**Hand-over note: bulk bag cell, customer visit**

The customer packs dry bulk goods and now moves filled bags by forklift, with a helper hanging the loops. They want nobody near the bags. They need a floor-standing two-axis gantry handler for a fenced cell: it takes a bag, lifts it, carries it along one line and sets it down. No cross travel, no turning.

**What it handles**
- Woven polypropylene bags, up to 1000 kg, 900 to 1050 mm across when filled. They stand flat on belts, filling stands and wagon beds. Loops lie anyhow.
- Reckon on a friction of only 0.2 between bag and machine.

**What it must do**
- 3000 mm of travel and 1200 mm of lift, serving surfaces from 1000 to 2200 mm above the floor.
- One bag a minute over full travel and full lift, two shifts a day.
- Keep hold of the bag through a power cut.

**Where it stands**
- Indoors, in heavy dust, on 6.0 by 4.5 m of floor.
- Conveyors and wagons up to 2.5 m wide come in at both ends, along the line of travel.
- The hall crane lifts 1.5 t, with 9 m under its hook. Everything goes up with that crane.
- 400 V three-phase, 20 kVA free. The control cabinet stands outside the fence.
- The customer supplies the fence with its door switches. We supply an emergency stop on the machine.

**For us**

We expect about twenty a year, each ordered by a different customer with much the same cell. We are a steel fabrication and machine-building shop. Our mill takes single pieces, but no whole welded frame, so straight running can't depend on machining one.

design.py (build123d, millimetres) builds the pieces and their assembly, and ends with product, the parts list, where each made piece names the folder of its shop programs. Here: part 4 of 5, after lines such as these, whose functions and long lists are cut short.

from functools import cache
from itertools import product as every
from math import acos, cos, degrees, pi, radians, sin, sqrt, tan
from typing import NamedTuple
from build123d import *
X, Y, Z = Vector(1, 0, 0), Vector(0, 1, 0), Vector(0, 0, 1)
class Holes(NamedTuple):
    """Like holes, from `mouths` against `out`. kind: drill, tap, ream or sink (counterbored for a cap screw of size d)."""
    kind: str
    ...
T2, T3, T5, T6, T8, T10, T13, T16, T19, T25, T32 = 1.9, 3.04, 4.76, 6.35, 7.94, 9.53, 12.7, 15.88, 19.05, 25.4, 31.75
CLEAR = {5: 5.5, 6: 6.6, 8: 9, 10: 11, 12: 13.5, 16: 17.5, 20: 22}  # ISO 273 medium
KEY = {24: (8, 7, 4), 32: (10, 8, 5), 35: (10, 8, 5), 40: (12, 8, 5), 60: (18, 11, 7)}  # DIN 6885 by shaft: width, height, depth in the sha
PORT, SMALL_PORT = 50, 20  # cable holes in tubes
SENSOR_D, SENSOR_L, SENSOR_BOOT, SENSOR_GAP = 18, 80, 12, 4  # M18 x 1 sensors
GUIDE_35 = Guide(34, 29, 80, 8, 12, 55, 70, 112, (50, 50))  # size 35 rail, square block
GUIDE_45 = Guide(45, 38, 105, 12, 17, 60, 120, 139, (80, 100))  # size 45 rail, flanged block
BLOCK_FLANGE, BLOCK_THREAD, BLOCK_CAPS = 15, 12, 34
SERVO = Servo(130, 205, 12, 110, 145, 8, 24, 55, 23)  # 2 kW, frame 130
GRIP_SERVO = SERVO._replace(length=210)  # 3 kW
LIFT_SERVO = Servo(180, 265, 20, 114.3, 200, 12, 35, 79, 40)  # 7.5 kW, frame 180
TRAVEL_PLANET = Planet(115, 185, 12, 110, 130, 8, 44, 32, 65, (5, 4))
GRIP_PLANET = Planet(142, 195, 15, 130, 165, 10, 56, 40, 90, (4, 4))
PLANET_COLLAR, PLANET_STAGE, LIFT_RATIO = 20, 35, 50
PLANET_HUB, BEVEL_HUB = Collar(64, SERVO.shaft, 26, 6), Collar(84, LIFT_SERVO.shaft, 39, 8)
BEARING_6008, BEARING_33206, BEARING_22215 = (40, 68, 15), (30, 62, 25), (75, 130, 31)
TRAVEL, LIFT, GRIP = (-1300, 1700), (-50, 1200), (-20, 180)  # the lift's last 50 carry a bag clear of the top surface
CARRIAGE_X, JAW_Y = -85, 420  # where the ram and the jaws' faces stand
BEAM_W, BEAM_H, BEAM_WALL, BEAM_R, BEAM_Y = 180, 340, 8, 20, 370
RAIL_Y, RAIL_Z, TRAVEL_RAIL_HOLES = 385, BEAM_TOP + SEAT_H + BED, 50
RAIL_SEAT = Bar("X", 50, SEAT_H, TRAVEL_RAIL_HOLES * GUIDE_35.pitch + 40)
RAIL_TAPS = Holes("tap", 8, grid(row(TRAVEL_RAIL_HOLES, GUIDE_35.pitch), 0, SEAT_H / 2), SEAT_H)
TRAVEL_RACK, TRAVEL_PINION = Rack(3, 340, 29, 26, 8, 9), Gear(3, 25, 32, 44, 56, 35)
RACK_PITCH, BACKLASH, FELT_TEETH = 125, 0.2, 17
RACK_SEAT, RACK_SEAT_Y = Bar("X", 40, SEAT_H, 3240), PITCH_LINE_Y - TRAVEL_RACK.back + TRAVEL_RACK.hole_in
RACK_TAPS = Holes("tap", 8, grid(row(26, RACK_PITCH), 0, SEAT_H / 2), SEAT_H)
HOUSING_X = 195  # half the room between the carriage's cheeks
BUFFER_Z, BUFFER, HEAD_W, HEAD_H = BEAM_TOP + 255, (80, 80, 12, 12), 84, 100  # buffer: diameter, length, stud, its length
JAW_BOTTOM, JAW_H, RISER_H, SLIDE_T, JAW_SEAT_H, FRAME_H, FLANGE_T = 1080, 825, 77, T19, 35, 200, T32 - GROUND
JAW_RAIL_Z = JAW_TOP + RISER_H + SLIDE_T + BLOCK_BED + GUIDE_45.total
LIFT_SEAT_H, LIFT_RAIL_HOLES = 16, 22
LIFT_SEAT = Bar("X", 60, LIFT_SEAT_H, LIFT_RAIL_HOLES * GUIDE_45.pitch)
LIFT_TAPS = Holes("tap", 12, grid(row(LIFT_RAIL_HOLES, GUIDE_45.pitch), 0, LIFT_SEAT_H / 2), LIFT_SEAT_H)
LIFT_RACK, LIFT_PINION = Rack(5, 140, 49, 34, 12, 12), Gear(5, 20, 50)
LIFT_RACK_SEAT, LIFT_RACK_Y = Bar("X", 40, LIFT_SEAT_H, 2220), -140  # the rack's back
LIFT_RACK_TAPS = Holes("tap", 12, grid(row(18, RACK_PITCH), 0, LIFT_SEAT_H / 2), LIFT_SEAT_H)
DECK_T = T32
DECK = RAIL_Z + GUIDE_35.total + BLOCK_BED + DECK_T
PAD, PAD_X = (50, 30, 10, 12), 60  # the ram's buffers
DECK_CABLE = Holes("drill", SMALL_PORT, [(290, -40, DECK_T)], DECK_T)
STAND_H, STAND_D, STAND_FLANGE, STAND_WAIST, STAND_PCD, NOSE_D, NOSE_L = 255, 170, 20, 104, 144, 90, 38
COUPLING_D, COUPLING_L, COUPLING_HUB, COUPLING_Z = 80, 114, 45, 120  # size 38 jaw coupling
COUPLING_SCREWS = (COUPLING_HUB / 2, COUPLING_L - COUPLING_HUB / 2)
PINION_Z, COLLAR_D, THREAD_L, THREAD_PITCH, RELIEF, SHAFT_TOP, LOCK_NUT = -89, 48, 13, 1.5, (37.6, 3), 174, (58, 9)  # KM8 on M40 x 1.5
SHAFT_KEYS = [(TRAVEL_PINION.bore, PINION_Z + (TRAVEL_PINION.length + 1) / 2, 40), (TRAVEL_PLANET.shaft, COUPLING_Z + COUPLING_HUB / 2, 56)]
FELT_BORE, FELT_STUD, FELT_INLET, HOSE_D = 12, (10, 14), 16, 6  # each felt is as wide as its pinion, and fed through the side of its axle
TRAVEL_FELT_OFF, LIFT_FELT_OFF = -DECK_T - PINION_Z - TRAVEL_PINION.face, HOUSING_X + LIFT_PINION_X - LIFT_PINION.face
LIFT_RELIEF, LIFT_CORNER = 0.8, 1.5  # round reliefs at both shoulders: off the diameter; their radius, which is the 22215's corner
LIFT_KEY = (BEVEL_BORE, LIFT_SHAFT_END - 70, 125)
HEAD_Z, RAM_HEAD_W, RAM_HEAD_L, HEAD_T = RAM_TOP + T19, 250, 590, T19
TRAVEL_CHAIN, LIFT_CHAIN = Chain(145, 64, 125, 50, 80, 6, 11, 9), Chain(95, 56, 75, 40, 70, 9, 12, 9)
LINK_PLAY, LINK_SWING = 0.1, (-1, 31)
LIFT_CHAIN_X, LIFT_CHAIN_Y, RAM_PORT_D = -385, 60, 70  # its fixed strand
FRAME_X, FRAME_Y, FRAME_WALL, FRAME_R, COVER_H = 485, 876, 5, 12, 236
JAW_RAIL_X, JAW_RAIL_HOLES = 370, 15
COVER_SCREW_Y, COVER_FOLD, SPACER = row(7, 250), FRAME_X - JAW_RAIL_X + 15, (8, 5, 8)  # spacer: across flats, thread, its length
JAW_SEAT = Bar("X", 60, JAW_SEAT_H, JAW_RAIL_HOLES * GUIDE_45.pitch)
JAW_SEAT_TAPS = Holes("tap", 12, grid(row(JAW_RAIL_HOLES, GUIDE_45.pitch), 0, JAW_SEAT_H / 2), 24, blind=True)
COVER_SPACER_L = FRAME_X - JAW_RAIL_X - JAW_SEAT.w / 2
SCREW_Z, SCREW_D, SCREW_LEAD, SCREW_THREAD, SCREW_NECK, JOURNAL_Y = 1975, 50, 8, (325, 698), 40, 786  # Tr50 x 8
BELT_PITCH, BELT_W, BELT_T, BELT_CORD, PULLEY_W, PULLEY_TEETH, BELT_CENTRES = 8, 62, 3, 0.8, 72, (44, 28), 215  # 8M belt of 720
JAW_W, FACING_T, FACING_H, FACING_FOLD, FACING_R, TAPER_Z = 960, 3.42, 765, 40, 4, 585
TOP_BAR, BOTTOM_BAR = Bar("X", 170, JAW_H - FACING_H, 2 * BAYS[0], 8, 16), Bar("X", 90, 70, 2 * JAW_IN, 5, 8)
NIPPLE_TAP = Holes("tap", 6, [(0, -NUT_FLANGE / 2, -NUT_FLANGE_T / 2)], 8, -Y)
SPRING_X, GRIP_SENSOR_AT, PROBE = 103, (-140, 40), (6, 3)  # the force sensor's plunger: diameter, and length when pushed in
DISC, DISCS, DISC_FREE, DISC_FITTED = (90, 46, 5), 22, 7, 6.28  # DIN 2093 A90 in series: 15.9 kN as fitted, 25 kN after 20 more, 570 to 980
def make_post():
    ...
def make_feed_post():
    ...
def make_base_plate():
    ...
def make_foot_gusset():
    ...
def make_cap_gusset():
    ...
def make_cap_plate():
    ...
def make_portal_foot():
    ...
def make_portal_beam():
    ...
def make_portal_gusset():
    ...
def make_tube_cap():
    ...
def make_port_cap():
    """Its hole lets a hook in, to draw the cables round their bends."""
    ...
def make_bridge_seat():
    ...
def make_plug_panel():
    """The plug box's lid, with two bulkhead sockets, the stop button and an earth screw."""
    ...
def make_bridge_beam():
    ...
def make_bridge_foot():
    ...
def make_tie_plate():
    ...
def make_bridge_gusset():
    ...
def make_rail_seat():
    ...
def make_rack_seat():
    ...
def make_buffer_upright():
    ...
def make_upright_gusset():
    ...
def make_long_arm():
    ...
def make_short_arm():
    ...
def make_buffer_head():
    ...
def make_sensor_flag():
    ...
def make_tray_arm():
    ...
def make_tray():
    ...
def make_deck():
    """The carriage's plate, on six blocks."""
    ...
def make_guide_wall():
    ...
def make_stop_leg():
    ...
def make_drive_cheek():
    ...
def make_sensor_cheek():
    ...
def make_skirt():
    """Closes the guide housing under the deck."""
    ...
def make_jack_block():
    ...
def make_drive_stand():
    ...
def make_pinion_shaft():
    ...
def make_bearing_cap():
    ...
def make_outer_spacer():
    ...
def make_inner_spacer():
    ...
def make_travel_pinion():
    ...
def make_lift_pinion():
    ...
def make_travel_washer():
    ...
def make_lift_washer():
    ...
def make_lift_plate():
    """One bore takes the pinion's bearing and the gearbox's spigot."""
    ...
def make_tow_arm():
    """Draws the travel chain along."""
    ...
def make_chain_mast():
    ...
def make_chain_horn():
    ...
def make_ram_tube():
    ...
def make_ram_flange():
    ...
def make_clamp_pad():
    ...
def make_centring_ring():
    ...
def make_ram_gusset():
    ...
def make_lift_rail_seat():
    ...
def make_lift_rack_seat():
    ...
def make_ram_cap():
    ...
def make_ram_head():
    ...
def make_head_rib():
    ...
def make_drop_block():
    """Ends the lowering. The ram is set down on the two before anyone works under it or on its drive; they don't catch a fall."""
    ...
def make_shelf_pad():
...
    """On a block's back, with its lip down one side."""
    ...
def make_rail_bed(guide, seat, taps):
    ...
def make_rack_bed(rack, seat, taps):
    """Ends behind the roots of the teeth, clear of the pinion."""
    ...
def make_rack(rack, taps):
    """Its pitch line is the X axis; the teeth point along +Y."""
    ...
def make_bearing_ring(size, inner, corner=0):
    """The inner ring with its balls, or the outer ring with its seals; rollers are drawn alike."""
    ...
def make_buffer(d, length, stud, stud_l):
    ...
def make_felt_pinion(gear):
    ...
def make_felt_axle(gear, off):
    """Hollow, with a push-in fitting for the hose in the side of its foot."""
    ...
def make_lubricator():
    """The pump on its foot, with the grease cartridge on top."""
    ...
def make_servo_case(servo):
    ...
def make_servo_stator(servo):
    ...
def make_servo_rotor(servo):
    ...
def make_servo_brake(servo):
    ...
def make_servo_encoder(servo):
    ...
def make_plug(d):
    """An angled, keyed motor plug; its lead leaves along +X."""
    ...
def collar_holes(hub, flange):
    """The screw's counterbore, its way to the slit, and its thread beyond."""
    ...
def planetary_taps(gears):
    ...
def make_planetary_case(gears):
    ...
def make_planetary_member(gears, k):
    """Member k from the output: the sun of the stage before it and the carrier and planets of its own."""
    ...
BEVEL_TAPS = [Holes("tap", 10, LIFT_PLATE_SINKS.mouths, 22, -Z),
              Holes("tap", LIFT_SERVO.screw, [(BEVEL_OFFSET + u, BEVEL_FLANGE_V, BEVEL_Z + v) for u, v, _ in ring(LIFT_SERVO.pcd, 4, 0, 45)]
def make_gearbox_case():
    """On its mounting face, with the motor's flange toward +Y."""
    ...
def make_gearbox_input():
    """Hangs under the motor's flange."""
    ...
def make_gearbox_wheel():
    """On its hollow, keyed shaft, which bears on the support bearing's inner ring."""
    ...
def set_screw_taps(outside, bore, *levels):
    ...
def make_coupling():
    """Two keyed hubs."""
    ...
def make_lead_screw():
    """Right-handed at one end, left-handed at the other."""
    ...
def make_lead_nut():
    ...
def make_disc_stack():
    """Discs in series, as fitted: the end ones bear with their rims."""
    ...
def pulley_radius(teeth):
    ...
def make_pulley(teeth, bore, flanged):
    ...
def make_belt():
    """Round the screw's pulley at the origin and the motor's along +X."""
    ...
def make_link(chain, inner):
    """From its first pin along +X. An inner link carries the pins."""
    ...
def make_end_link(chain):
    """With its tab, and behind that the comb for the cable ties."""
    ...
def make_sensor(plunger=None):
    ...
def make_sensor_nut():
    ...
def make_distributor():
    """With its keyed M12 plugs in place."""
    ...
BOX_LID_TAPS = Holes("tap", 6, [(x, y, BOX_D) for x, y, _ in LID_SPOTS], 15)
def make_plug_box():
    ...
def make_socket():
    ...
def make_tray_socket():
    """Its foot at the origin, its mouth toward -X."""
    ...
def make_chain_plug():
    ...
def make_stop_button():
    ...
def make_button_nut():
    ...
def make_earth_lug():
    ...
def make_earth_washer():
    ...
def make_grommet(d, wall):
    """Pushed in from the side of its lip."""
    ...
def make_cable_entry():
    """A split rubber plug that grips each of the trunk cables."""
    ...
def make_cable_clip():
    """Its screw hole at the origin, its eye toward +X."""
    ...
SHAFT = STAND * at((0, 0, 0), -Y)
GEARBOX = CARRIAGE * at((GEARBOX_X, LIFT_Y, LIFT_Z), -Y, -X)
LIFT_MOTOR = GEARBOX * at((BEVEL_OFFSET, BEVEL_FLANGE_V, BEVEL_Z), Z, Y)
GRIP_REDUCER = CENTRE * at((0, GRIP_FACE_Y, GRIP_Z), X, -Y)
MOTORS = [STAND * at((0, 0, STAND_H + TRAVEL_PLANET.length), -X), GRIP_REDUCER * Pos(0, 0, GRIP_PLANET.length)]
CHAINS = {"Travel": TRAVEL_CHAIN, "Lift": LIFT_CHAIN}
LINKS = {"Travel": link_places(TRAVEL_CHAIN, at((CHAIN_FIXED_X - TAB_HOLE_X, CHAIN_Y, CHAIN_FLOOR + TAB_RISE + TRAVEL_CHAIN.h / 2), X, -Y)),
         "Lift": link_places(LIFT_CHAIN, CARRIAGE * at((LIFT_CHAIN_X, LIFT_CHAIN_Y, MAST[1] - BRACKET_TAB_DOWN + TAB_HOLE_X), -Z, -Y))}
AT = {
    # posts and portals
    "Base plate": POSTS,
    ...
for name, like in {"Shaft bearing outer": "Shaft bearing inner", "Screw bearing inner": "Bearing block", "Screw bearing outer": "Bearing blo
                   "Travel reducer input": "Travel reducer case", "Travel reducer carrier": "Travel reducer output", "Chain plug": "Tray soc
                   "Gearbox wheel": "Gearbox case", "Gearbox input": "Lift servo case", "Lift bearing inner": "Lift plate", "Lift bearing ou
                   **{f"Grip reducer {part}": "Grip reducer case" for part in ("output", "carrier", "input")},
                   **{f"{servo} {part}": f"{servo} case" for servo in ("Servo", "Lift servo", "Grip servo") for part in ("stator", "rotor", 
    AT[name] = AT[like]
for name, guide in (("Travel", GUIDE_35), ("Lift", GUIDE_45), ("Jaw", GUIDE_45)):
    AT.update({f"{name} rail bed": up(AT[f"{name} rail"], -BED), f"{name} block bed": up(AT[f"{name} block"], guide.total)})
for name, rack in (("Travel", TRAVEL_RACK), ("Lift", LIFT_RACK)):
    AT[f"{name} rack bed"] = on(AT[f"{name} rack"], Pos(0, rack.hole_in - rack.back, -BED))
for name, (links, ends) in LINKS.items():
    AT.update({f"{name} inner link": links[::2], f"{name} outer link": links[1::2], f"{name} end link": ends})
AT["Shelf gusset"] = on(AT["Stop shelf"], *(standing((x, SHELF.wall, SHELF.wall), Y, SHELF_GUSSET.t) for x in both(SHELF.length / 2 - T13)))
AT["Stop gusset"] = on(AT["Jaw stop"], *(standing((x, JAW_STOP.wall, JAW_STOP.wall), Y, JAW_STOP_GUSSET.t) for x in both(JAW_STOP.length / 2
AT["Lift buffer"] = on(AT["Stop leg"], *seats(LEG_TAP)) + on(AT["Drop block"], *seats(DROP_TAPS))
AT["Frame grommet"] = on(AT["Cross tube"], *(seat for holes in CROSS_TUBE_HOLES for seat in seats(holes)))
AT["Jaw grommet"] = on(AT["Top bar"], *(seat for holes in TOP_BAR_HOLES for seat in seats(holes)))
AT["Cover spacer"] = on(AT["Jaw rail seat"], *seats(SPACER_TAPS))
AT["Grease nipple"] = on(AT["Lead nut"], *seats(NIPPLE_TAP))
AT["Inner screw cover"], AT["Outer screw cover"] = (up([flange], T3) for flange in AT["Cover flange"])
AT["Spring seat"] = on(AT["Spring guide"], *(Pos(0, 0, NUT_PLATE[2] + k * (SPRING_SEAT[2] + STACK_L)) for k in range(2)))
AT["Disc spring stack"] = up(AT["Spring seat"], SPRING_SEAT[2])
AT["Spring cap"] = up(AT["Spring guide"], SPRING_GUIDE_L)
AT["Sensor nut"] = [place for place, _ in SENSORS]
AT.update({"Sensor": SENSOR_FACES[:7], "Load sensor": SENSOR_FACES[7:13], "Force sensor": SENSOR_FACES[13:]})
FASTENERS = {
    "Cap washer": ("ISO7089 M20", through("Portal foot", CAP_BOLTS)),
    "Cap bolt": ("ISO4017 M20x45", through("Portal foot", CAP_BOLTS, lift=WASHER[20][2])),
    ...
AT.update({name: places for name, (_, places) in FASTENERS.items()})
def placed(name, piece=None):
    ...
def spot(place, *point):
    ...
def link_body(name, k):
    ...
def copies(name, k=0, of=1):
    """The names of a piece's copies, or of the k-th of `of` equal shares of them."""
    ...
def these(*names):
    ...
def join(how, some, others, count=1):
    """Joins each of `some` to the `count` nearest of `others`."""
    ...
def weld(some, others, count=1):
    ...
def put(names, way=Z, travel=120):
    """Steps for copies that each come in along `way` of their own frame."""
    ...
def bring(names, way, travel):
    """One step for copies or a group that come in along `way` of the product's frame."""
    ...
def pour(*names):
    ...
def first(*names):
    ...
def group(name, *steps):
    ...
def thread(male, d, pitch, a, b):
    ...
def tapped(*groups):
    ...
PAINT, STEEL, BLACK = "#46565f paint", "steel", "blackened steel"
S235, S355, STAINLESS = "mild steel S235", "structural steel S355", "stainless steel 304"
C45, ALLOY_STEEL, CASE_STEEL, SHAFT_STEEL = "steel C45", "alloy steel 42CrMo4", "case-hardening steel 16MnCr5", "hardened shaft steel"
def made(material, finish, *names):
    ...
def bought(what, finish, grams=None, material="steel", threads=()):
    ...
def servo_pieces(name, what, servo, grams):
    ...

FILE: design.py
def reducer_pieces(name, what, gears, grams):
    return {f"{name} reducer case": bought(what, PAINT, grams, threads=tapped(*planetary_taps(gears))),
            f"{name} reducer output": bought(what, STEEL), f"{name} reducer carrier": bought(what, STEEL),
            f"{name} reducer input": bought(what, STEEL, threads=tapped(collar_holes(PLANET_HUB, gears.length)[2]))}


def reducer_parts(name):
    return these(*(f"{name} reducer {part}" for part in ("case", "output", "carrier", "input")))


CAP_COPIES = ["Tube cap-1", "Tube cap-2", "Tube cap-3", "Port cap-1", "Tube cap-4", "Port cap-2", "Port cap-3", "Port cap-4"]


def post_steps(k):
    return group(f"post {k + 1}", first(copies("Base plate", k, 4)), put(these("Post", "Feed post")[k]), put(copies("Foot gusset", k, 4), X, 200),
                 put(copies("Cap plate", k, 4)), put(copies("Cap gusset", k, 4), X, 200)) + bring(f"@post {k + 1}", Z, 300)


def portal_steps(k):
    return group(f"portal {k + 1}", first(copies("Portal beam", k, 2)), put(CAP_COPIES[2 * k:2 * k + 2]), put(copies("Portal foot", k, 2), -Z),
                 put(copies("Portal gusset", k, 2), X, 200), put(copies("Bridge seat", k, 2)), put(copies("Grommet")[:2 * k], Z, 40)) + bring(f"@portal {k + 1}", Z, 300)


def jaw_steps(k):
    part = lambda name: copies(name, k, 2)
    return group(f"jaw {k + 1}", first(part("Bottom bar")), put(part("Mullion")), put(part("Top bar")), put(part("Transom"), Y), put(part("Inner rib"), X, 450),
                 put(part("Outer transom"), Y), put(part("Outer bar")), put(part("End rib"), X, 450), put(copies("Sensor tab")[3 * k:3 * k + 3]),
                 put(part("Yoke"), Y), put(part("Slide plate")), pour(part("Jaw block bed")), put(part("Jaw grommet"), Z, 30), put(part("Facing")), put(part("Facing screw")),
                 put(part("Load sensor")), put(copies("Sensor nut")[7 + 3 * k:10 + 3 * k]), put(part("Jaw block"), -Z), put(part("Jaw block screw")))


def spring_steps(k):
    """A stack on its guide comes up from below and into the nut plate; its screw then draws it to its fitted length."""
    part = lambda name: copies(name, k, 4)
    return (group(f"spring {k + 1}", first(part("Spring guide")), put(part("Spring cap")), put(part("Spring cap screw")),
                  *(put([part(name)[n]], -Z, 340) for n in (1, 0) for name in ("Disc spring stack", "Spring seat")))
            + [{"put": [f"@spring {k + 1}"], "path": [[0, 55 if k < 2 else -55, 0], [0, 0, -300]]}])


def wheel(name, on_, moves, place):
    """A shaft's hinge, along the Z axis of its place."""
    return {"name": name, "type": "hinge", "on": on_, "moves": moves, "at": list(place.position), "axis": list(spot(place, 0, 0, 1) - place.position)}


def chain_copies(name):
    return [f"{name} {('inner', 'outer')[k % 2]} link-{k // 2 + 1}" for k in range(CHAINS[name].count)]


def chain_hinges(name, start):
    return [{**wheel(link_body(name, k), link_body(name, k - 1) if k else start, link_body(name, k), link * Rot(180, 0, 0)),
             "range": [end - bend for end in LINK_SWING], "limp": True}
            for k, (link, bend) in enumerate(zip(LINKS[name][0], CHAINS[name].bends()))]


def chain_loop(name, end):
    pin = LINKS[name][1][1]
    return {"between": [link_body(name, CHAINS[name].count - 1), end], "at": list(pin.position), "axis": list(spot(pin, 0, 0, 1) - pin.position)}


def run(name, a, b, seconds):
    """An axis goes from a to b, softly at both ends, while its chain rolls by half links."""
    chain, way = CHAINS[name], 1 if name == "Travel" else -1
    rise = chain.span / cos(pi / 2 / chain.bent) - chain.span  # of the bend, halfway through a link
    lag, count, steps = chain.pitch - sqrt(chain.pitch ** 2 - rise ** 2), abs(b - a) // chain.pitch, []
    for n in range(1, count + 1):
        to = a + (b - a) * n // count
        bends = [new - old for new, old in zip(chain.bends(way * to / (2 * chain.pitch)), chain.bends())]
        share = (acos(1 - 2 * n / count) - acos(1 - 2 * (n - 1) / count)) / pi
        steps.append({"move": {name.lower(): round(to - way * lag * (n % 2), 2), **{link_body(name, k): bends[k] for k in range(1, chain.count - 1)}},
                      "seconds": round(seconds * share, 3), "steady": True})
    return steps


if __name__ == "__main__":
    assembly = Compound(children=[
        *placed("Base plate", make_base_plate()),  # Base plate
        *placed("Post", make_post()),  # Post
        *placed("Feed post", make_feed_post()),  # Feed post
        *placed("Foot gusset", make_foot_gusset()),  # Foot gusset
        *placed("Cap gusset", make_cap_gusset()),  # Cap gusset
        *placed("Cap plate", make_cap_plate()),  # Cap plate
        *placed("Portal foot", make_portal_foot()),  # Portal foot
        *placed("Portal beam", make_portal_beam()),  # Portal beam
        *placed("Portal gusset", make_portal_gusset()),  # Portal gusset
        *placed("Tube cap", make_tube_cap()),  # Tube cap
        *placed("Port cap", make_port_cap()),  # Port cap
        *placed("Bridge seat", make_bridge_seat()),  # Bridge seat
        *placed("Plug box", make_plug_box()),  # Plug box
        *placed("Cable entry", make_cable_entry()),  # Cable entry
        *placed("Earth lug", make_earth_lug()),  # Earth lug
        *placed("Earth washer", make_earth_washer()),  # Earth washer
        *placed("Plug panel", make_plug_panel()),  # Plug panel
        *placed("Socket", make_socket()),  # Socket
        *placed("Stop button", make_stop_button()),  # Stop button
        *placed("Button nut", make_button_nut()),  # Button nut
        *placed("Bridge beam", make_bridge_beam()),  # Bridge beam
        *placed("Bridge foot", make_bridge_foot()),  # Bridge foot
        *placed("Tie plate", make_tie_plate()),  # Tie plate
        *placed("Bridge gusset", make_bridge_gusset()),  # Bridge gusset
        *placed("Rail seat", make_rail_seat()),  # Rail seat
        *placed("Rack seat", make_rack_seat()),  # Rack seat
        *placed("Travel rail bed", make_rail_bed(GUIDE_35, RAIL_SEAT, RAIL_TAPS)),  # Travel rail bed
        *placed("Travel rack bed", make_rack_bed(TRAVEL_RACK, RACK_SEAT, RACK_TAPS)),  # Travel rack bed
        *placed("Travel rail", make_rail(GUIDE_35, TRAVEL_RAIL_HOLES)),  # Travel rail
        *placed("Travel rack", make_rack(TRAVEL_RACK, RACK_TAPS)),  # Travel rack
        *placed("Buffer upright", make_buffer_upright()),  # Buffer upright
        *placed("Upright gusset", make_upright_gusset()),  # Upright gusset
        *placed("Long arm", make_long_arm()),  # Long arm
        *placed("Short arm", make_short_arm()),  # Short arm
        *placed("Buffer head", make_buffer_head()),  # Buffer head
        *placed("Travel buffer", make_buffer(*BUFFER)),  # Travel buffer
        *placed("Sensor flag", make_sensor_flag()),  # Sensor flag
        *placed("Tray arm", make_tray_arm()),  # Tray arm
        *placed("Tray", make_tray()),  # Tray
        *placed("Tray socket", make_tray_socket()),  # Tray socket
        *placed("Chain plug", make_chain_plug()),  # Chain plug
        *placed("Grommet", make_grommet(PORT, BEAM_WALL)),  # Grommet
        *placed("Travel block", make_block(GUIDE_35, 8)),  # Travel block
        *placed("Travel block bed", make_block_bed(GUIDE_35, 8)),  # Travel block bed
        *placed("Deck", make_deck()),  # Deck
        *placed("Guide wall", make_guide_wall()),  # Guide wall
        *placed("Drive cheek", make_drive_cheek()),  # Drive cheek
        *placed("Sensor cheek", make_sensor_cheek()),  # Sensor cheek
        *placed("Cheek grommet", make_grommet(PORT, T19)),  # Cheek grommet
        *placed("Deck grommet", make_grommet(SMALL_PORT, DECK_T)),  # Deck grommet
        *placed("Skirt", make_skirt()),  # Skirt
        *placed("Stop leg", make_stop_leg()),  # Stop leg
        *placed("Lift block bed", make_block_bed(GUIDE_45, 10)),  # Lift block bed
        *placed("Lift block", make_block(GUIDE_45, CLEAR[10])),  # Lift block
        *placed("Jack block", make_jack_block()),  # Jack block
        *placed("Tow arm", make_tow_arm()),  # Tow arm
        *placed("Chain mast", make_chain_mast()),  # Chain mast
        *placed("Lubricator", make_lubricator()),  # Lubricator
        *placed("Distributor", make_distributor()),  # Distributor
        *placed("Drive stand", make_drive_stand()),  # Drive stand
        *placed("Pinion shaft", make_pinion_shaft()),  # Pinion shaft
        *placed("Shaft bearing inner", make_bearing_ring(BEARING_6008, True)),  # Shaft bearing inner
        *placed("Outer spacer", make_outer_spacer()),  # Outer spacer
        *placed("Inner spacer", make_inner_spacer()),  # Inner spacer
        *placed("Lock nut", make_lock_nut()),  # Lock nut
        *placed("Bearing cap", make_bearing_cap()),  # Bearing cap
        *placed("Shaft key", make_key(*SHAFT_KEYS[0])),  # Shaft key
        *placed("Coupling key", make_key(*SHAFT_KEYS[1])),  # Coupling key
        *placed("Travel pinion", make_travel_pinion()),  # Travel pinion
        *placed("Travel washer", make_travel_washer()),  # Travel washer
        *placed("Coupling", make_coupling()),  # Coupling
        *placed("Travel reducer case", make_planetary_case(TRAVEL_PLANET)),  # Travel reducer case
        *placed("Travel reducer output", make_planetary_member(TRAVEL_PLANET, 0)),  # Travel reducer output
        *placed("Servo case", make_servo_case(SERVO)),  # Servo case
        *placed("Motor plug", make_plug(SERVO.plug)),  # Motor plug
        *placed("Travel felt axle", make_felt_axle(TRAVEL_PINION, TRAVEL_FELT_OFF)),  # Travel felt axle
        *placed("Travel felt", make_felt_pinion(TRAVEL_PINION)),  # Travel felt
        *placed("Lift plate", make_lift_plate()),  # Lift plate
        *placed("Gearbox case", make_gearbox_case()),  # Gearbox case
        *placed("Lift servo case", make_servo_case(LIFT_SERVO)),  # Lift servo case
        *placed("Lift plug", make_plug(LIFT_SERVO.plug)),  # Lift plug
        *placed("Lift pinion", make_lift_pinion()),  # Lift pinion
        *placed("Lift key", make_key(*LIFT_KEY)),  # Lift key
        *placed("Lift bearing inner", make_bearing_ring(BEARING_22215, True, LIFT_CORNER)),  # Lift bearing inner
        *placed("Lift bearing outer", make_bearing_ring(BEARING_22215, False)),  # Lift bearing outer
        *placed("Lift washer", make_lift_washer()),  # Lift washer
        *placed("Lift felt axle", make_felt_axle(LIFT_PINION, LIFT_FELT_OFF)),  # Lift felt axle
        *placed("Lift felt", make_felt_pinion(LIFT_PINION)),  # Lift felt
        *placed("Ram flange", make_ram_flange()),  # Ram flange
        *placed("Ram tube", make_ram_tube()),  # Ram tube
        *placed("Ram gusset", make_ram_gusset()),  # Ram gusset
        *placed("Lift rail seat", make_lift_rail_seat()),  # Lift rail seat
        *placed("Lift rail bed", make_rail_bed(GUIDE_45, LIFT_SEAT, LIFT_TAPS)),  # Lift rail bed
        *placed("Lift rail", make_rail(GUIDE_45, LIFT_RAIL_HOLES)),  # Lift rail
        *placed("Lift rack seat", make_lift_rack_seat()),  # Lift rack seat
        *placed("Lift rack bed", make_rack_bed(LIFT_RACK, LIFT_RACK_SEAT, LIFT_RACK_TAPS)),  # Lift rack bed
        *placed("Lift rack", make_rack(LIFT_RACK, LIFT_RACK_TAPS)),  # Lift rack
        *placed("Ram cap", make_ram_cap()),  # Ram cap
        *placed("Ram head", make_ram_head()),  # Ram head
        *placed("Head rib", make_head_rib()),  # Head rib
        *placed("Drop block", make_drop_block()),  # Drop block
        *placed("Head grommet", make_grommet(RAM_PORT_D, HEAD_T)),  # Head grommet
        *placed("Chain horn", make_chain_horn()),  # Chain horn
        *placed("Shelf pad", make_shelf_pad()),  # Shelf pad
        *placed("Stop shelf", make_stop_shelf()),  # Stop shelf
        *placed("Shelf finger", make_shelf_finger()),  # Shelf finger
        *placed("Centring ring", make_centring_ring()),  # Centring ring
        *placed("Clamp pad", make_clamp_pad()),  # Clamp pad
        *placed("Side tube", make_side_tube()),  # Side tube
        *placed("Cross tube", make_cross_tube()),  # Cross tube
        *placed("End tube", make_end_tube()),  # End tube
        *placed("Jaw rail seat", make_jaw_rail_seat()),  # Jaw rail seat
        *placed("Jaw rail bed", make_rail_bed(GUIDE_45, JAW_SEAT, JAW_SEAT_TAPS)),  # Jaw rail bed
        *placed("Jaw rail", make_rail(GUIDE_45, JAW_RAIL_HOLES)),  # Jaw rail
        *placed("End seat", make_end_seat()),  # End seat
        *placed("Middle seat", make_middle_seat()),  # Middle seat
        *placed("Motor lug", make_motor_lug()),  # Motor lug
        *placed("Grip plate", make_grip_plate()),  # Grip plate
        *placed("Grip reducer case", make_planetary_case(GRIP_PLANET)),  # Grip reducer case
        *placed("Grip servo case", make_servo_case(GRIP_SERVO)),  # Grip servo case
        *placed("Motor pulley", make_pulley(PULLEY_TEETH[1], GRIP_PLANET.shaft, True)),  # Motor pulley
        *placed("Screw pulley", make_pulley(PULLEY_TEETH[0], SCREW_NECK, False)),  # Screw pulley
        *placed("Belt", make_belt()),  # Belt
        *placed("Belt shield", make_belt_shield()),  # Belt shield
        *placed("Belt guard", make_belt_guard()),  # Belt guard
        *placed("Cable clip", make_cable_clip()),  # Cable clip
        *placed("Lead screw", make_lead_screw()),  # Lead screw
        *placed("Bearing block", make_bearing_block()),  # Bearing block
        *placed("Jaw stop", make_jaw_stop()),  # Jaw stop
        *placed("Hood", make_hood()),  # Hood
        *placed("Side cover", make_side_cover()),  # Side cover
        *placed("Cover spacer", make_cover_spacer()),  # Cover spacer
        *placed("Top bar", make_top_bar()),  # Top bar
        *placed("Outer bar", make_outer_bar()),  # Outer bar
        *placed("Bottom bar", make_bottom_bar()),  # Bottom bar
        *placed("Mullion", make_mullion()),  # Mullion
        *placed("Transom", make_transom()),  # Transom
        *placed("Outer transom", make_outer_transom()),  # Outer transom
        *placed("End rib", make_end_rib()),  # End rib
        *placed("Inner rib", make_inner_rib()),  # Inner rib
        *placed("Facing", make_facing()),  # Facing
        *placed("Slide plate", make_slide_plate()),  # Slide plate
        *placed("Jaw block bed", make_block_bed(GUIDE_45, 10)),  # Jaw block bed
        *placed("Jaw block", make_block(GUIDE_45, CLEAR[10])),  # Jaw block
        *placed("Yoke", make_yoke()),  # Yoke
        *placed("Sensor tab", make_sensor_tab()),  # Sensor tab
        *placed("Nut plate", make_nut_plate()),  # Nut plate
        *placed("Cover flange", make_cover_flange()),  # Cover flange
        *placed("Inner screw cover", make_inner_screw_cover()),  # Inner screw cover
        *placed("Outer screw cover", make_outer_screw_cover()),  # Outer screw cover
        *placed("Spring guide", make_spring_guide()),  # Spring guide
        *placed("Spring seat", make_spring_seat()),  # Spring seat
        *placed("Spring cap", make_spring_cap()),  # Spring cap
        *placed("Shaft bearing outer", make_bearing_ring(BEARING_6008, False)),  # Shaft bearing outer
        *placed("Screw bearing inner", make_bearing_ring(BEARING_33206, True)),  # Screw bearing inner
        *placed("Screw bearing outer", make_bearing_ring(BEARING_33206, False)),  # Screw bearing outer
        *placed("Lead nut", make_lead_nut()),  # Lead nut
        *placed("Grease nipple", make_grease_nipple()),  # Grease nipple
        *placed("Travel reducer input", make_planetary_member(TRAVEL_PLANET, 2)),  # Travel reducer input
        *placed("Travel reducer carrier", make_planetary_member(TRAVEL_PLANET, 1)),  # Travel reducer carrier
        *placed("Gearbox wheel", make_gearbox_wheel()),  # Gearbox wheel

        *placed("Gearbox input", make_gearbox_input()),  # Gearbox input
        *placed("Grip reducer output", make_planetary_member(GRIP_PLANET, 0)),  # Grip reducer output
        *placed("Grip reducer carrier", make_planetary_member(GRIP_PLANET, 1)),  # Grip reducer carrier
        *placed("Grip reducer input", make_planetary_member(GRIP_PLANET, 2)),  # Grip reducer input
        *placed("Servo stator", make_servo_stator(SERVO)),  # Servo stator
        *placed("Servo rotor", make_servo_rotor(SERVO)),  # Servo rotor
        *placed("Servo brake", make_servo_brake(SERVO)),  # Servo brake
        *placed("Servo encoder", make_servo_encoder(SERVO)),  # Servo encoder
        *placed("Lift servo stator", make_servo_stator(LIFT_SERVO)),  # Lift servo stator
        *placed("Lift servo rotor", make_servo_rotor(LIFT_SERVO)),  # Lift servo rotor
        *placed("Lift servo brake", make_servo_brake(LIFT_SERVO)),  # Lift servo brake
        *placed("Lift servo encoder", make_servo_encoder(LIFT_SERVO)),  # Lift servo encoder
        *placed("Grip servo stator", make_servo_stator(GRIP_SERVO)),  # Grip servo stator
        *placed("Grip servo rotor", make_servo_rotor(GRIP_SERVO)),  # Grip servo rotor
        *placed("Grip servo brake", make_servo_brake(GRIP_SERVO)),  # Grip servo brake
        *placed("Grip servo encoder", make_servo_encoder(GRIP_SERVO)),  # Grip servo encoder
        *placed("Travel inner link", make_link(TRAVEL_CHAIN, True)),  # Travel inner link
        *placed("Travel outer link", make_link(TRAVEL_CHAIN, False)),  # Travel outer link
        *placed("Travel end link", make_end_link(TRAVEL_CHAIN)),  # Travel end link
        *placed("Lift inner link", make_link(LIFT_CHAIN, True)),  # Lift inner link
        *placed("Lift outer link", make_link(LIFT_CHAIN, False)),  # Lift outer link
        *placed("Lift end link", make_end_link(LIFT_CHAIN)),  # Lift end link
        *placed("Shelf gusset", make_shelf_gusset()),  # Shelf gusset
        *placed("Stop gusset", make_stop_gusset()),  # Stop gusset
        *placed("Lift buffer", make_buffer(*PAD)),  # Lift buffer
        *placed("Frame grommet", make_grommet(PORT, FRAME_WALL)),  # Frame grommet
        *placed("Jaw grommet", make_grommet(SMALL_PORT, TOP_BAR.wall)),  # Jaw grommet
        *placed("Disc spring stack", make_disc_stack()),  # Disc spring stack
        *placed("Sensor nut", make_sensor_nut()),  # Sensor nut
        *placed("Sensor", make_sensor()),  # Sensor
        *placed("Load sensor", make_sensor()),  # Load sensor
        *placed("Force sensor", make_sensor(PROBE)),  # Force sensor
        *placed("Cap washer"),  # Cap washer
        *placed("Cap bolt"),  # Cap bolt
        *placed("Cap dowel"),  # Cap dowel
        *placed("Bridge washer"),  # Bridge washer
        *placed("Bridge bolt"),  # Bridge bolt
        *placed("Bridge dowel"),  # Bridge dowel
        *placed("Box screw"),  # Box screw
        *placed("Earth screw"),  # Earth screw
        *placed("Earth nut"),  # Earth nut
        *placed("Panel screw"),  # Panel screw
        *placed("Socket screw"),  # Socket screw
        *placed("Travel rail screw"),  # Travel rail screw
        *placed("Travel rack screw"),  # Travel rack screw
        *placed("Tray screw"),  # Tray screw
        *placed("Connector screw"),  # Connector screw
        *placed("Travel chain screw"),  # Travel chain screw
        *placed("Deck screw"),  # Deck screw
        *placed("Lift block screw"),  # Lift block screw
        *placed("Jack screw"),  # Jack screw
        *placed("Jack nut"),  # Jack nut
        *placed("Tow screw"),  # Tow screw
        *placed("Mast screw"),  # Mast screw
        *placed("Horn screw"),  # Horn screw
        *placed("Lift chain screw"),  # Lift chain screw
        *placed("Distributor screw"),  # Distributor screw
        *placed("Lubricator screw"),  # Lubricator screw
        *placed("Stand washer"),  # Stand washer
        *placed("Stand screw"),  # Stand screw
        *placed("Bearing cap screw"),  # Bearing cap screw
        *placed("Travel pinion screw"),  # Travel pinion screw
        *placed("Reducer screw"),  # Reducer screw
        *placed("Grip reducer screw"),  # Grip reducer screw
        *placed("Set screw"),  # Set screw
        *placed("Hub screw"),  # Hub screw
        *placed("Lift hub screw"),  # Lift hub screw
        *placed("Servo screw"),  # Servo screw
        *placed("Gearbox screw"),  # Gearbox screw
        *placed("Lift plate washer"),  # Lift plate washer
        *placed("Lift plate screw"),  # Lift plate screw
        *placed("Lift pinion screw"),  # Lift pinion screw
        *placed("Lift servo screw"),  # Lift servo screw
        *placed("Lift rail screw"),  # Lift rail screw
        *placed("Lift rack screw"),  # Lift rack screw
        *placed("Head screw"),  # Head screw
        *placed("Shelf screw"),  # Shelf screw
        *placed("Flange washer"),  # Flange washer
        *placed("Flange bolt"),  # Flange bolt
        *placed("Flange dowel"),  # Flange dowel
        *placed("Jaw rail screw"),  # Jaw rail screw
        *placed("Lug washer"),  # Lug washer
        *placed("Lug screw"),  # Lug screw
        *placed("Bearing block screw"),  # Bearing block screw
        *placed("Jaw stop screw"),  # Jaw stop screw
        *placed("Shield screw"),  # Shield screw
        *placed("Guard screw"),  # Guard screw
        *placed("Clip screw"),  # Clip screw
        *placed("Hood screw"),  # Hood screw
        *placed("Cover screw"),  # Cover screw
        *placed("Jaw block screw"),  # Jaw block screw
        *placed("Facing screw"),  # Facing screw
        *placed("Nut screw"),  # Nut screw
        *placed("Spring screw"),  # Spring screw
        *placed("Spring cap screw"),  # Spring cap screw
    ])

    TRAVEL_GUIDE, LIFT_GUIDE = "profile rail guide size 35", "profile rail guide size 45"
    BEVEL_GEARS = "helical-bevel servo gearbox, 50:1, hollow shaft 60, 1600 N m, 1800 when accelerating, 2900 in an emergency stop"
    LEAD = "lead screw Tr50 x 8, right and left hand, with two bronze flange nuts"
    BEARINGS = {"Shaft": "sealed ball bearing 6008-2RS", "Screw": "taper roller bearing 33206, greased, with sealing washers",
                "Lift": "spherical roller bearing 22215, greased, with sealing washers"}
    BEDS = {"Travel rail bed": "Rail seat", "Travel rack bed": "Rack seat", "Travel block bed": "Deck", "Lift rail bed": "Lift rail seat",
            "Lift rack bed": "Lift rack seat", "Lift block bed": "Guide wall", "Jaw rail bed": "Jaw rail seat", "Jaw block bed": "Slide plate"}
    on_deck = these("Travel block", "Travel block bed", "Deck", "Guide wall", "Drive cheek", "Sensor cheek", "Cheek grommet", "Deck grommet",
                    "Skirt", "Stop leg", "Lift block bed", "Lift block", "Jack block", "Tow arm", "Chain mast", "Lubricator", "Lubricator screw",
                    "Travel end link-2", "Lift end link-1", "Distributor-1", "Drive stand", "Shaft bearing outer", "Outer spacer", "Bearing cap",
                    "Travel reducer case", "Travel felt axle", "Lift felt axle", "Lift plate", "Lift bearing outer", "Gearbox case", "Lift plug", "Servo case",
                    "Servo stator", "Servo brake", "Servo encoder", "Lift servo case", "Lift servo stator", "Lift servo brake", "Lift servo encoder", copies("Motor plug")[:3],
                    "Lift buffer-1", copies("Sensor")[:6], copies("Sensor nut")[:6], copies("Travel chain screw", 1, 2), "Deck screw", "Lift block screw",
                    "Jack screw", "Jack nut", "Tow screw", "Mast screw", copies("Lift chain screw", 0, 2), copies("Distributor screw", 0, 2), "Stand washer",
                    "Stand screw", "Bearing cap screw", "Reducer screw", copies("Servo screw", 0, 2), "Gearbox screw", "Lift plate washer",
                    "Lift plate screw", "Lift servo screw")
    on_ram = these("Ram flange", "Ram tube", "Ram gusset", "Lift rail seat", "Lift rail bed", "Lift rail", "Lift rack seat", "Lift rack bed", "Lift rack",
                   "Ram cap", "Ram head", "Head rib", "Drop block", "Head grommet", "Chain horn", "Shelf pad", "Stop shelf", "Shelf gusset", "Shelf finger",
                   "Centring ring", copies("Sensor flag", 1, 2), copies("Lift buffer")[1:], "Clamp pad",
                   "Side tube", "Cross tube", "End tube", "Jaw rail seat", "Jaw rail bed", "Jaw rail", "End seat", "Middle seat", "Lift end link-2", "Motor lug", "Grip plate",
                   "Grip reducer case", "Belt", "Bearing block", "Screw bearing outer", "Jaw stop", "Stop gusset", "Hood", "Side cover", "Cover spacer", "Frame grommet",
                   "Grip servo case", "Grip servo stator", "Grip servo brake", "Grip servo encoder", copies("Motor plug")[3:], "Distributor-2", "Sensor tab-7", "Sensor-7",
                   "Sensor nut-7", "Horn screw", copies("Lift chain screw", 1, 2), copies("Distributor screw", 1, 2), "Grip reducer screw",
                   copies("Servo screw", 1, 2), "Lift rail screw", "Lift rack screw", "Head screw", "Shelf screw", "Flange washer", "Flange bolt", "Flange dowel",
                   "Jaw rail screw", "Lug washer", "Lug screw", "Bearing block screw", "Jaw stop screw", "Hood screw", "Cover screw",
                   "Belt shield", "Shield screw", "Belt guard", "Guard screw", "Cable clip", "Clip screw")
    jaw_pieces = ("Top bar", "Outer bar", "Bottom bar", "Mullion", "Transom", "Outer transom", "End rib", "Inner rib", "Facing", "Slide plate", "Jaw block bed",
                  "Jaw block", "Yoke", "Jaw grommet", "Load sensor", "Force sensor", "Nut plate", "Lead nut", "Grease nipple", "Cover flange", "Spring guide",
                  "Spring seat", "Disc spring stack", "Spring cap", "Jaw block screw", "Facing screw", "Nut screw", "Spring screw", "Spring cap screw")
    screw_covers = these("Inner screw cover", "Outer screw cover")
    on_jaw = [these(*(copies(name, k, 2) for name in jaw_pieces), screw_covers[k], copies("Sensor tab")[3 * k:3 * k + 3],
                    copies("Sensor nut")[7 + 3 * k:10 + 3 * k], copies("Sensor nut")[13 + k]) for k in range(2)]
    posts, arms, cheeks = these("Post", "Feed post"), these("Long arm", "Short arm"), these("Drive cheek", "Sensor cheek")
    (port_x, port_y, _), hose_x = DECK_CABLE.mouths[0], LIFT_FELT_OFF / 2 - HOUSING_X

    product = {
        "name": "two-axis gantry bag handler",
        "yearly": 20,
        "pieces": {
            **made(S355, PAINT, "Post", "Feed post", "Portal beam", "Bridge beam", "Ram tube", "Side tube", "Cross tube", "End tube", "Top bar", "Outer bar", "Bottom bar",
                   "Mullion", "Transom", "Outer transom", "Long arm", "Short arm", "Deck", "Guide wall", "Drive cheek", "Sensor cheek", "Skirt", "Ram flange", "Clamp pad",
                   "Ram cap", "Ram head", "Head rib", "End rib", "Inner rib", "Slide plate", "Yoke", "Lift plate"),
            **made(S235, PAINT, "Base plate", "Foot gusset", "Cap gusset", "Cap plate", "Portal foot", "Portal gusset", "Tube cap", "Port cap", "Bridge seat",
                   "Bridge foot", "Tie plate", "Bridge gusset", "Rail seat", "Rack seat", "Buffer upright", "Upright gusset", "Buffer head", "Sensor flag",
                   "Tray arm", "Tray", "Plug panel", "Jack block", "Stop leg", "Tow arm", "Chain mast", "Chain horn", "Drive stand", "Ram gusset", "Lift rail seat",
                   "Lift rack seat", "Drop block", "Shelf pad", "Stop shelf", "Shelf gusset", "Shelf finger", "Jaw rail seat", "End seat", "Middle seat", "Motor lug",
                   "Sensor tab", "Hood", "Side cover", "Belt shield", "Belt guard", "Cover flange", "Inner screw cover", "Outer screw cover"),
            **made(S235, "zinc steel", "Grip plate", "Jaw stop", "Stop gusset"),
            **made(S355, "zinc steel", "Nut plate", "Bearing block"),
            **made(S235, BLACK, "Centring ring"),
            **made(C45, BLACK, "Bearing cap", "Outer spacer", "Inner spacer", "Travel washer", "Lift washer"),
            **made(SHAFT_STEEL, STEEL, "Spring guide"),
            **made(ALLOY_STEEL, BLACK, "Pinion shaft"),
            **made(CASE_STEEL, BLACK, "Travel pinion", "Lift pinion", "Spring seat", "Spring cap"),
            **made(STAINLESS, "stainless steel", "Facing"),
            # Bolts and cap screws of M8 and over are grade 10.9. The shaft nut and every screw but those for earth and covers are set with thread locker
            **{name: {"bought": what} for name, (what, _) in FASTENERS.items()},
            "Travel rail": bought(f"{TRAVEL_GUIDE}, rail of 4000", STEEL, 25000),
            "Travel block": bought(f"{TRAVEL_GUIDE}, square block", STEEL, 1450, threads=tapped(Holes("tap", 8, block_spots(GUIDE_35, GUIDE_35.total), BLOCK_THREAD))),
            "Lift rail": bought(f"{LIFT_GUIDE}, rail of 2310", STEEL, 24000),
            "Lift block": bought(f"{LIFT_GUIDE}, flanged block, drilled", STEEL, 2800),
            "Jaw rail": bought(f"{LIFT_GUIDE}, rail of 1575", STEEL, 16400),
            "Jaw block": bought(f"{LIFT_GUIDE}, flanged block, drilled", BLACK, 2800),
            # Each rack is two stock lengths butted, drawn as one
            "Travel rack": bought("hardened rack, module 3, 29 x 29, a matched run of 340 teeth", STEEL),
            "Lift rack": bought("hardened rack, module 5, 49 x 39, a matched run of 140 teeth", STEEL),
            **{name: bought("steel-filled epoxy chocking resin, 130 MPa, cast in place", "dark grey plastic", material="resin") for name in BEDS},
            "Travel buffer": bought("cellular polyurethane buffer 80 x 80, M12 stud, 500 J", "#c8202c plastic", 280,
                                    "polyurethane", [thread(True, BUFFER[2], 1.75, (0, 0, 0), (0, 0, -BUFFER[3]))]),
            "Lift buffer": bought("polyurethane buffer 50 x 30, M10 stud", "black plastic", 70, "polyurethane", [thread(True, PAD[2], 1.5, (0, 0, 0), (0, 0, -PAD[3]))]),
            **servo_pieces("Servo", "AC servo motor 400 V 2 kW, 6.4 N m, 19 at its peak, 3000 rpm, 4500 at most, 24 V brake, absolute encoder",
                           SERVO, (2400, 3700, 2100, 1200, 100)),
            **servo_pieces("Lift servo", "AC servo motor 400 V 7.5 kW, 36 N m, 2000 rpm, 3000 at most, 24 V brake of 72 N m, absolute encoder",
                           LIFT_SERVO, (7000, 15000, 8500, 4400, 100)),
            **servo_pieces("Grip servo", "AC servo motor 400 V 3 kW, 9.55 N m, 28.6 at its peak, 3000 rpm, 6000 at most, 24 V brake, absolute encoder",
                           GRIP_SERVO, (2600, 4300, 2300, 1200, 100)),
            "Motor plug": bought("angled motor plug M23, keyed, 630 V 30 A", "nickel", 140, "zinc", [thread(False, SERVO.plug, 1, (0, 0, 0), (0, 0, -10))]),
            "Lift plug": bought("angled motor plug M40, keyed, 630 V 75 A", "nickel", 420, "zinc", [thread(False, LIFT_SERVO.plug, 1, (0, 0, 0), (0, 0, -10))]),
            **reducer_pieces("Travel", "planetary reducer size 115, two stages, 20:1", TRAVEL_PLANET, 6000),
            **reducer_pieces("Grip", "planetary reducer size 142, two stages, 16:1", GRIP_PLANET, 11000),
            "Gearbox case": bought(BEVEL_GEARS, "#34465f paint", 44000, "cast iron", tapped(*BEVEL_TAPS)),
            "Gearbox input": bought(BEVEL_GEARS, STEEL, threads=tapped(collar_holes(BEVEL_HUB, 0)[2])),
            "Gearbox wheel": bought(BEVEL_GEARS, STEEL),
            "Coupling": bought("backlash-free jaw coupling size 38, keyed steel hubs, 32 to 32, 325 N m, 650 at its peak", STEEL, 3000, "steel",
                               tapped(set_screw_taps(COUPLING_D, TRAVEL_PLANET.shaft, *COUPLING_SCREWS))),
            **{name: bought("parallel key DIN 6885 A %d x %d x %d" % (*KEY[shaft][:2], length), STEEL)
               for name, (shaft, _, length) in zip(("Shaft key", "Coupling key", "Lift key"), (*SHAFT_KEYS, LIFT_KEY))},
            "Lock nut": bought("shaft nut KM8, M40 x 1.5", BLACK, threads=[thread(False, BEARING_6008[0], THREAD_PITCH, (0, 0, 0), (0, 0, LOCK_NUT[1]))]),
            **{f"{name} bearing {part}": bought(what, STEEL) for name, what in BEARINGS.items() for part in ("inner", "outer")},
            **{f"{name} felt{part}": piece for name, what,
               grams in (("Travel", "felt lubricating pinion on its axle, module 3, 17 teeth", 25),
                         ("Lift", "felt lubricating pinion on its axle, module 5, 17 teeth", 110))
               for part, piece in (("", bought(what, "#b9a987 felt", grams, "felt")),
                                   (" axle", bought(what, STEEL, threads=[thread(True, FELT_STUD[0], 1.5, (0, 0, 0), (0, 0, -FELT_STUD[1]))])))},
            "Lubricator": bought("grease pump 24 V 0.3 A, two outlets, cartridge of 400 ml", "black plastic", 1800, "PA6"),
            "Lead screw": bought(LEAD, STEEL),
            "Lead nut": bought(LEAD, "bronze", material="bronze", threads=tapped(NIPPLE_TAP)),
            "Grease nipple": bought("grease nipple DIN 71412 A, M6", "zinc steel", threads=[thread(True, NIPPLE_TAP.d, 1, (0, 0, 0), (0, 0, -5.5))]),
            "Disc spring stack": bought(f"{DISCS} disc springs DIN 2093 A90 in series, greased, {DISCS * DISC_FREE} free", BLACK, material="spring steel"),
            "Cover spacer": bought("hexagon spacer M5 x 85, male and female", "zinc steel",
                                   threads=[thread(True, SPACER[1], 0.8, (0, 0, 0), (0, 0, -SPACER[2])),
                                            *tapped(Holes("tap", SPACER[1], [(0, 0, COVER_SPACER_L)], SPACER[2]))]),
            "Screw pulley": bought("toothed pulley 8M, 44 teeth, keyed bore 40", BLACK,
                                   threads=tapped(set_screw_taps(2 * pulley_radius(PULLEY_TEETH[0]), SCREW_NECK, PULLEY_W / 2))),
            "Motor pulley": bought("toothed pulley 8M, 28 teeth, flanged, keyed bore 40", BLACK,
                                   threads=tapped(set_screw_taps(2 * pulley_radius(PULLEY_TEETH[1]), GRIP_PLANET.shaft, PULLEY_W / 2))),
            "Belt": bought("toothed belt 8M-720-62, carbon cords", "black rubber", 210, "rubber"),
            **{f"{name} {kind} link": bought(f"energy chain {chain.inner_h} x {chain.inner_w}, pitch {chain.pitch}, with end links and tie combs",
                                             "black plastic", material="PA6-GF30")
               for name, chain in CHAINS.items() for kind in ("inner", "outer", "end")},
            **{name: bought(what, "nickel", 90, "brass", [thread(True, SENSOR_D, 1, (0, 0, 0), (0, 0, SENSOR_L))])
               for name, what in (("Sensor", "inductive sensor M18 x 1, 24 V, 8 mm range"), ("Load sensor", "capacitive sensor M18 x 1, flush, 24 V, 8 mm range"),
                                  ("Force sensor", "spring-return position probe M18 x 1, 24 V, stroke of 25 mm as 4 to 20 mA"))},
            "Sensor nut": bought("thin nut M18 x 1", "nickel", material="brass", threads=[thread(False, SENSOR_D, 1, (0, 0, 0), (0, 0, 4))]),
            "Distributor": bought("sensor distributor 24 V, ten keyed M12 ports", "black plastic", 310, "PA6"),
            "Plug box": bought("die-cast enclosure 160 x 260 x 110", PAINT, 1400, "aluminium", tapped(BOX_LID_TAPS)),
            "Socket": bought("keyed modular bulkhead socket size 16B, 690 V 70 A", "grey paint", 260, "aluminium"),
            **{name: bought("keyed modular connector size 24B with its locking levers, 690 V 70 A", "grey paint", grams, "aluminium")
               for name, grams in (("Tray socket", 520), ("Chain plug", 480))},
            "Stop button": bought("emergency stop button 22 mm, two NC contacts, 24 V", "red plastic", 70, "PA6", [thread(True, 22, 1.5, (0, 0, 0), (0, 0, -14))]),
            "Button nut": bought("panel nut M22 x 1.5", "black plastic", 4, "PA6", [thread(False, 22, 1.5, (0, 0, 0), (0, 0, 6))]),
            "Earth lug": bought("crimped ring lug M6, 10 mm2, for the earth wire", "tin", material="copper"),
            "Earth washer": bought("serrated lock washer DIN 6798 A 6.4", "zinc steel"),
            "Cable entry": bought("split cable gland 50 with strain relief, for eight cables", "black rubber", material="rubber"),
            "Cable clip": bought("rubber-lined cable clip DIN 3016, 14 x 12", "zinc steel", 9),
            **{name: bought(f"open grommet {d}, for a wall of {wall:.0f}", "black rubber", material="rubber")
               for name, d, wall in (("Grommet", PORT, BEAM_WALL), ("Frame grommet", PORT, FRAME_WALL), ("Jaw grommet", SMALL_PORT, TOP_BAR.wall),
                                     ("Cheek grommet", PORT, T19), ("Deck grommet", SMALL_PORT, DECK_T), ("Head grommet", RAM_PORT_D, HEAD_T))},
        },
        "bodies": {
            "frame": copies("Base plate"),
            "carriage": on_deck,
            "ram": on_ram,
            "front jaw": on_jaw[0],
            "rear jaw": on_jaw[1],
            "travel shaft": these("Pinion shaft", "Shaft bearing inner", "Inner spacer", "Lock nut", "Shaft key", "Coupling key",
                                  "Travel pinion", "Travel washer", "Travel pinion screw", "Coupling", "Travel reducer output",
                                  copies("Set screw", 0, 2)),
            "travel carrier": these("Travel reducer carrier"),
            "travel rotor": these("Travel reducer input", "Servo rotor-1", "Hub screw-1"),
            "travel felt": these("Travel felt"),
            "lift shaft": these("Gearbox wheel", "Lift pinion", "Lift key", "Lift bearing inner", "Lift washer", "Lift pinion screw"),
            "lift rotor": these("Gearbox input", "Lift servo rotor", "Lift hub screw"),
            "lift felt": these("Lift felt"),
            "grip screw": these("Lead screw", "Screw pulley", "Set screw-4", "Screw bearing inner"),
            "grip shaft": these("Grip reducer output", "Motor pulley", "Set screw-3"),
            "grip carrier": these("Grip reducer carrier"),
            "grip rotor": these("Grip reducer input", "Grip servo rotor", "Hub screw-2"),
            **{link_body(name, k): [copy] for name in CHAINS for k, copy in enumerate(chain_copies(name))},
        },
        # Welds are MAG: fillets, and flare seams along the tubes' round corners.
        # Each weldment is straightened before its holes are drilled; the beds take up what error is left
        "joins": [
            *weld(posts, "Base plate"), *weld("Foot gusset", posts), *weld("Foot gusset", "Base plate"), *weld("Cap plate", posts),
            *weld("Cap gusset", posts), *weld("Cap gusset", "Cap plate"), *weld("Portal foot", "Portal beam"), *weld("Portal gusset", "Portal beam"),
            *weld("Portal gusset", "Portal foot"), *weld(CAP_COPIES[:4], "Portal beam"), *weld("Bridge seat", "Portal beam"),
            *weld(these(CAP_COPIES[4:], "Bridge gusset", "Rail seat", "Rack seat", "Buffer upright", "Upright gusset", "Tray arm", copies("Sensor flag", 0, 2)),
                  "Bridge beam"),
            *weld(these("Bridge foot", "Tie plate"), "Bridge beam", 2), *weld(these("Tie plate", "Bridge gusset"), "Bridge foot"),
            *weld(these("Upright gusset", arms), "Buffer upright"), *weld("Buffer head", arms),
            *weld(these("Guide wall", cheeks, "Skirt", "Jack block-1"), "Deck"), *weld(these(cheeks, "Skirt"), "Guide wall", 2),
            *weld("Jack block-2", "Drive cheek"), *weld("Stop leg", "Guide wall-2"),
            *weld("Ram tube-1", "Ram tube-2"), *weld(these("Ram flange", "Ram cap"), "Ram tube", 2), *weld("Ram gusset", "Ram flange"),
            *weld(these("Ram gusset", "Lift rail seat", "Lift rack seat", "Shelf pad", copies("Sensor flag", 1, 2)), "Ram tube"),
            *weld(these("Drop block", "Head rib"), "Ram head"), *weld(these("Shelf gusset", "Shelf finger"), "Stop shelf"), *weld("Stop gusset", "Jaw stop"),
            *weld(these("Cross tube", "End tube"), "Side tube", 2), *weld("Clamp pad", "Cross tube", 2),
            *weld("Jaw rail seat", "Side tube"), *weld("End seat", "End tube"), *weld("Middle seat", "Cross tube"),
            *weld("Motor lug-1", "Side tube-2"), *weld("Motor lug-2", "Side tube-1"), *weld("Sensor tab-7", "Motor lug-1"),
            *weld(these("Mullion", "Inner rib", "Yoke"), "Top bar"), *weld(these("Mullion", "Inner rib", "End rib"), "Bottom bar"), *weld("Transom", "Mullion"),
            *weld(these("Transom", "Outer transom", "Outer bar", "Slide plate"), "Inner rib"), *weld(these("Outer transom", "Outer bar", "Slide plate"), "End rib"),
            *weld("Yoke", "Inner rib", 2), *weld([f"Sensor tab-{n}" for n in (1, 2, 4, 5)], "Mullion"), *weld(["Sensor tab-3", "Sensor tab-6"], "Transom"),
            *weld(screw_covers, "Cover flange"),
            *(pair for name, seat in BEDS.items() for pair in join("glue", name, seat)),
            # Dowels are m6 in H7, drawn at their nominal size: simplified. Mating plates are reamed from one jig after welding,
            # and the posts stand loose on their levelling screws, to be anchored once the frame is dowelled and bolted
            *join("press", "Cap dowel", "Cap plate"), *join("press", "Bridge dowel", "Bridge seat"), *join("press", "Flange dowel", "Clamp pad"),
            *join("press", copies("Grommet", 0, 2), "Portal beam-2"),
            *join("press", copies("Grommet", 1, 2), "Bridge beam-2"), *join("press", "Cable entry", "Feed post"),
            *join("press", "Cheek grommet", cheeks), *join("press", "Deck grommet", "Deck"), *join("press", "Head grommet", "Ram head"),
            *join("press", "Frame grommet", "Cross tube"), *join("press", "Jaw grommet", "Top bar"),
            *join("press", "Shaft bearing inner", "Pinion shaft"), *join("press", "Screw bearing inner", "Lead screw"), *join("press", "Lift bearing inner", "Lift pinion"),
            *join("clamp", "Travel reducer input", "Servo rotor"), *join("clamp", "Grip reducer input", "Grip servo rotor"),
            *join("clamp", "Gearbox input", "Lift servo rotor"),
        ],
        "joints": [
            {"name": "travel", "type": "slide", "on": "frame", "moves": "carriage", "at": [CARRIAGE_X, 0, RAIL_Z], "axis": [1, 0, 0], "range": TRAVEL},
            {"name": "lift", "type": "slide", "on": "carriage", "moves": "ram", "at": [CARRIAGE_X, 0, DECK], "axis": [0, 0, 1], "range": LIFT},
            {"name": "grip", "type": "slide", "on": "ram", "moves": "front jaw", "at": [CARRIAGE_X, -JAW_Y, JAW_RAIL_Z], "axis": [0, -1, 0], "range": GRIP},
            {"name": "rear grip", "type": "slide", "on": "ram", "moves": "rear jaw", "at": [CARRIAGE_X, JAW_Y, JAW_RAIL_Z], "axis": [0, 1, 0], "range": GRIP},
            wheel("travel shaft", "carriage", "travel shaft", SHAFT),
            wheel("travel carrier", "carriage", "travel carrier", SHAFT * Pos(0, 0, STAND_H + 85)),
            wheel("travel rotor", "carriage", "travel rotor", MOTORS[0]),
            wheel("travel felt", "carriage", "travel felt", AT["Travel felt"][0]),
            wheel("lift shaft", "carriage", "lift shaft", GEARBOX),
            wheel("lift rotor", "carriage", "lift rotor", LIFT_MOTOR),
            wheel("lift felt", "carriage", "lift felt", AT["Lift felt"][0]),
            wheel("grip screw", "ram", "grip screw", AT["Screw pulley"][0]),
            wheel("grip shaft", "ram", "grip shaft", AT["Motor pulley"][0]),
            wheel("grip carrier", "ram", "grip carrier", GRIP_REDUCER * Pos(0, 0, 85)),
            wheel("grip rotor", "ram", "grip rotor", MOTORS[1]),
            *chain_hinges("Travel", "frame"),
            *chain_hinges("Lift", "carriage"),
        ],
        # Travel and lift end by the controller; their limit sensors and then their buffers lie beyond the ranges
        "stops": [{"joint": "grip", "at": end, "between": ["Slide plate-1", stop]} for end, stop in zip(GRIP, ("Jaw stop-5", "Jaw stop-1"))],
        # Each energy chain is a row of links, pinned to an end link at either end. Stops in the links carry its free run
        "loops": [chain_loop("Travel", "carriage"), chain_loop("Lift", "ram")],
        "couples": [
            {"follows": "travel shaft", "drive": "travel", "ratio": -degrees(1 / TRAVEL_PINION.r), "between": ["Travel pinion-1", "Travel rack-1"]},
            {"follows": "travel carrier", "drive": "travel shaft", "ratio": TRAVEL_PLANET.stages[0],
             "between": ["Travel reducer carrier-1", "Travel reducer output-1"], "unit": True},
            {"follows": "travel rotor", "drive": "travel carrier", "ratio": TRAVEL_PLANET.stages[1],
             "between": ["Travel reducer input-1", "Travel reducer carrier-1"], "unit": True},
            {"follows": "travel felt", "drive": "travel shaft", "ratio": TRAVEL_PINION.teeth / FELT_TEETH, "between": ["Travel felt-1", "Travel pinion-1"]},
            {"follows": "lift shaft", "drive": "lift", "ratio": degrees(1 / LIFT_PINION.r), "between": ["Lift pinion-1", "Lift rack-1"]},
            {"follows": "lift rotor", "drive": "lift shaft", "ratio": LIFT_RATIO, "between": ["Gearbox input-1", "Gearbox wheel-1"], "unit": True},
            {"follows": "lift felt", "drive": "lift shaft", "ratio": LIFT_PINION.teeth / FELT_TEETH, "between": ["Lift felt-1", "Lift pinion-1"]},
            {"follows": "grip screw", "drive": "grip", "ratio": 360 / SCREW_LEAD, "between": ["Lead screw-1", "Lead nut-1"], "unit": True},
            {"follows": "rear grip", "drive": "grip screw", "ratio": SCREW_LEAD / 360, "between": ["Lead nut-2", "Lead screw-1"], "unit": True},
            {"follows": "grip shaft", "drive": "grip screw", "between": ["Motor pulley-1", "Screw pulley-1"], "belt": "Belt-1"},
            {"follows": "grip carrier", "drive": "grip shaft", "ratio": -GRIP_PLANET.stages[0],
             "between": ["Grip reducer carrier-1", "Grip reducer output-1"], "unit": True},
            {"follows": "grip rotor", "drive": "grip carrier", "ratio": GRIP_PLANET.stages[1],
             "between": ["Grip reducer input-1", "Grip reducer carrier-1"], "unit": True},
        ],
        # travel: 6.4 N m x 20 x 0.9 on a radius of 37.5, its peak held down by the drive to spare the keys; 3000 kg at 0.5 m/s2 ask 1.8 kN.
        # lift: 36 N m x 50 x 0.95 is over the gearbox's 1600 N m, so the drive keeps to that, and to 1800 at its peak; x 0.97 on a radius of 50.
        #   The loaded ram weighs 23.5 kN and asks 22 N m of the brake. In a power cut the brake stops it at 4.7 m/s2: 1750 N m, and 14.5 kN on the bag.
        #   Every shift the drive tests the closed brake with 20 N m, on top of the empty ram's 13.
        # grip: 9.55 N m, 28.6 at its peak, x 16 x 44 / 28 x 0.91 is 218 and 654 N m on two Tr50 x 8 nuts; it runs free at 5700 rpm.
        #   50 kN on each jaw ask 367, 489 and 611 N m at a thread friction of 0.10, 0.15 and 0.20; "rated" is at 0.15.
        #   Either force sensor ends the squeeze at 50 kN, and stops the drive if its springs give 8 more than the other's; under 45 kN the drive grips again.
        #   50 kN hold twice the bag's weight at a friction of 0.2. Without power the screw locks itself, and the springs follow a bag that settles
        #   by 20 on each side before they are down to 31.8 kN, 1.3 times what just holds it. Each kind of bag is tried first.
        "drives": [
            {"joint": "travel", "by": ["Servo stator-1", "Servo rotor-1"], "rated": 3050, "peak": 5500, "speed": 500, "brake": True},
            {"joint": "lift", "by": ["Lift servo stator-1", "Lift servo rotor-1"], "rated": 31000, "peak": 35000, "speed": 250, "brake": True},
            {"joint": "grip", "by": ["Grip servo stator-1", "Grip servo rotor-1"], "rated": 22000, "peak": 50000, "speed": 30, "brake": True},
        ],
        "tools": [{"on": "Clamp pad-1", "at": [CARRIAGE_X, 0, JAW_BOTTOM + FACING_H / 2], "payload_kg": 1000}],
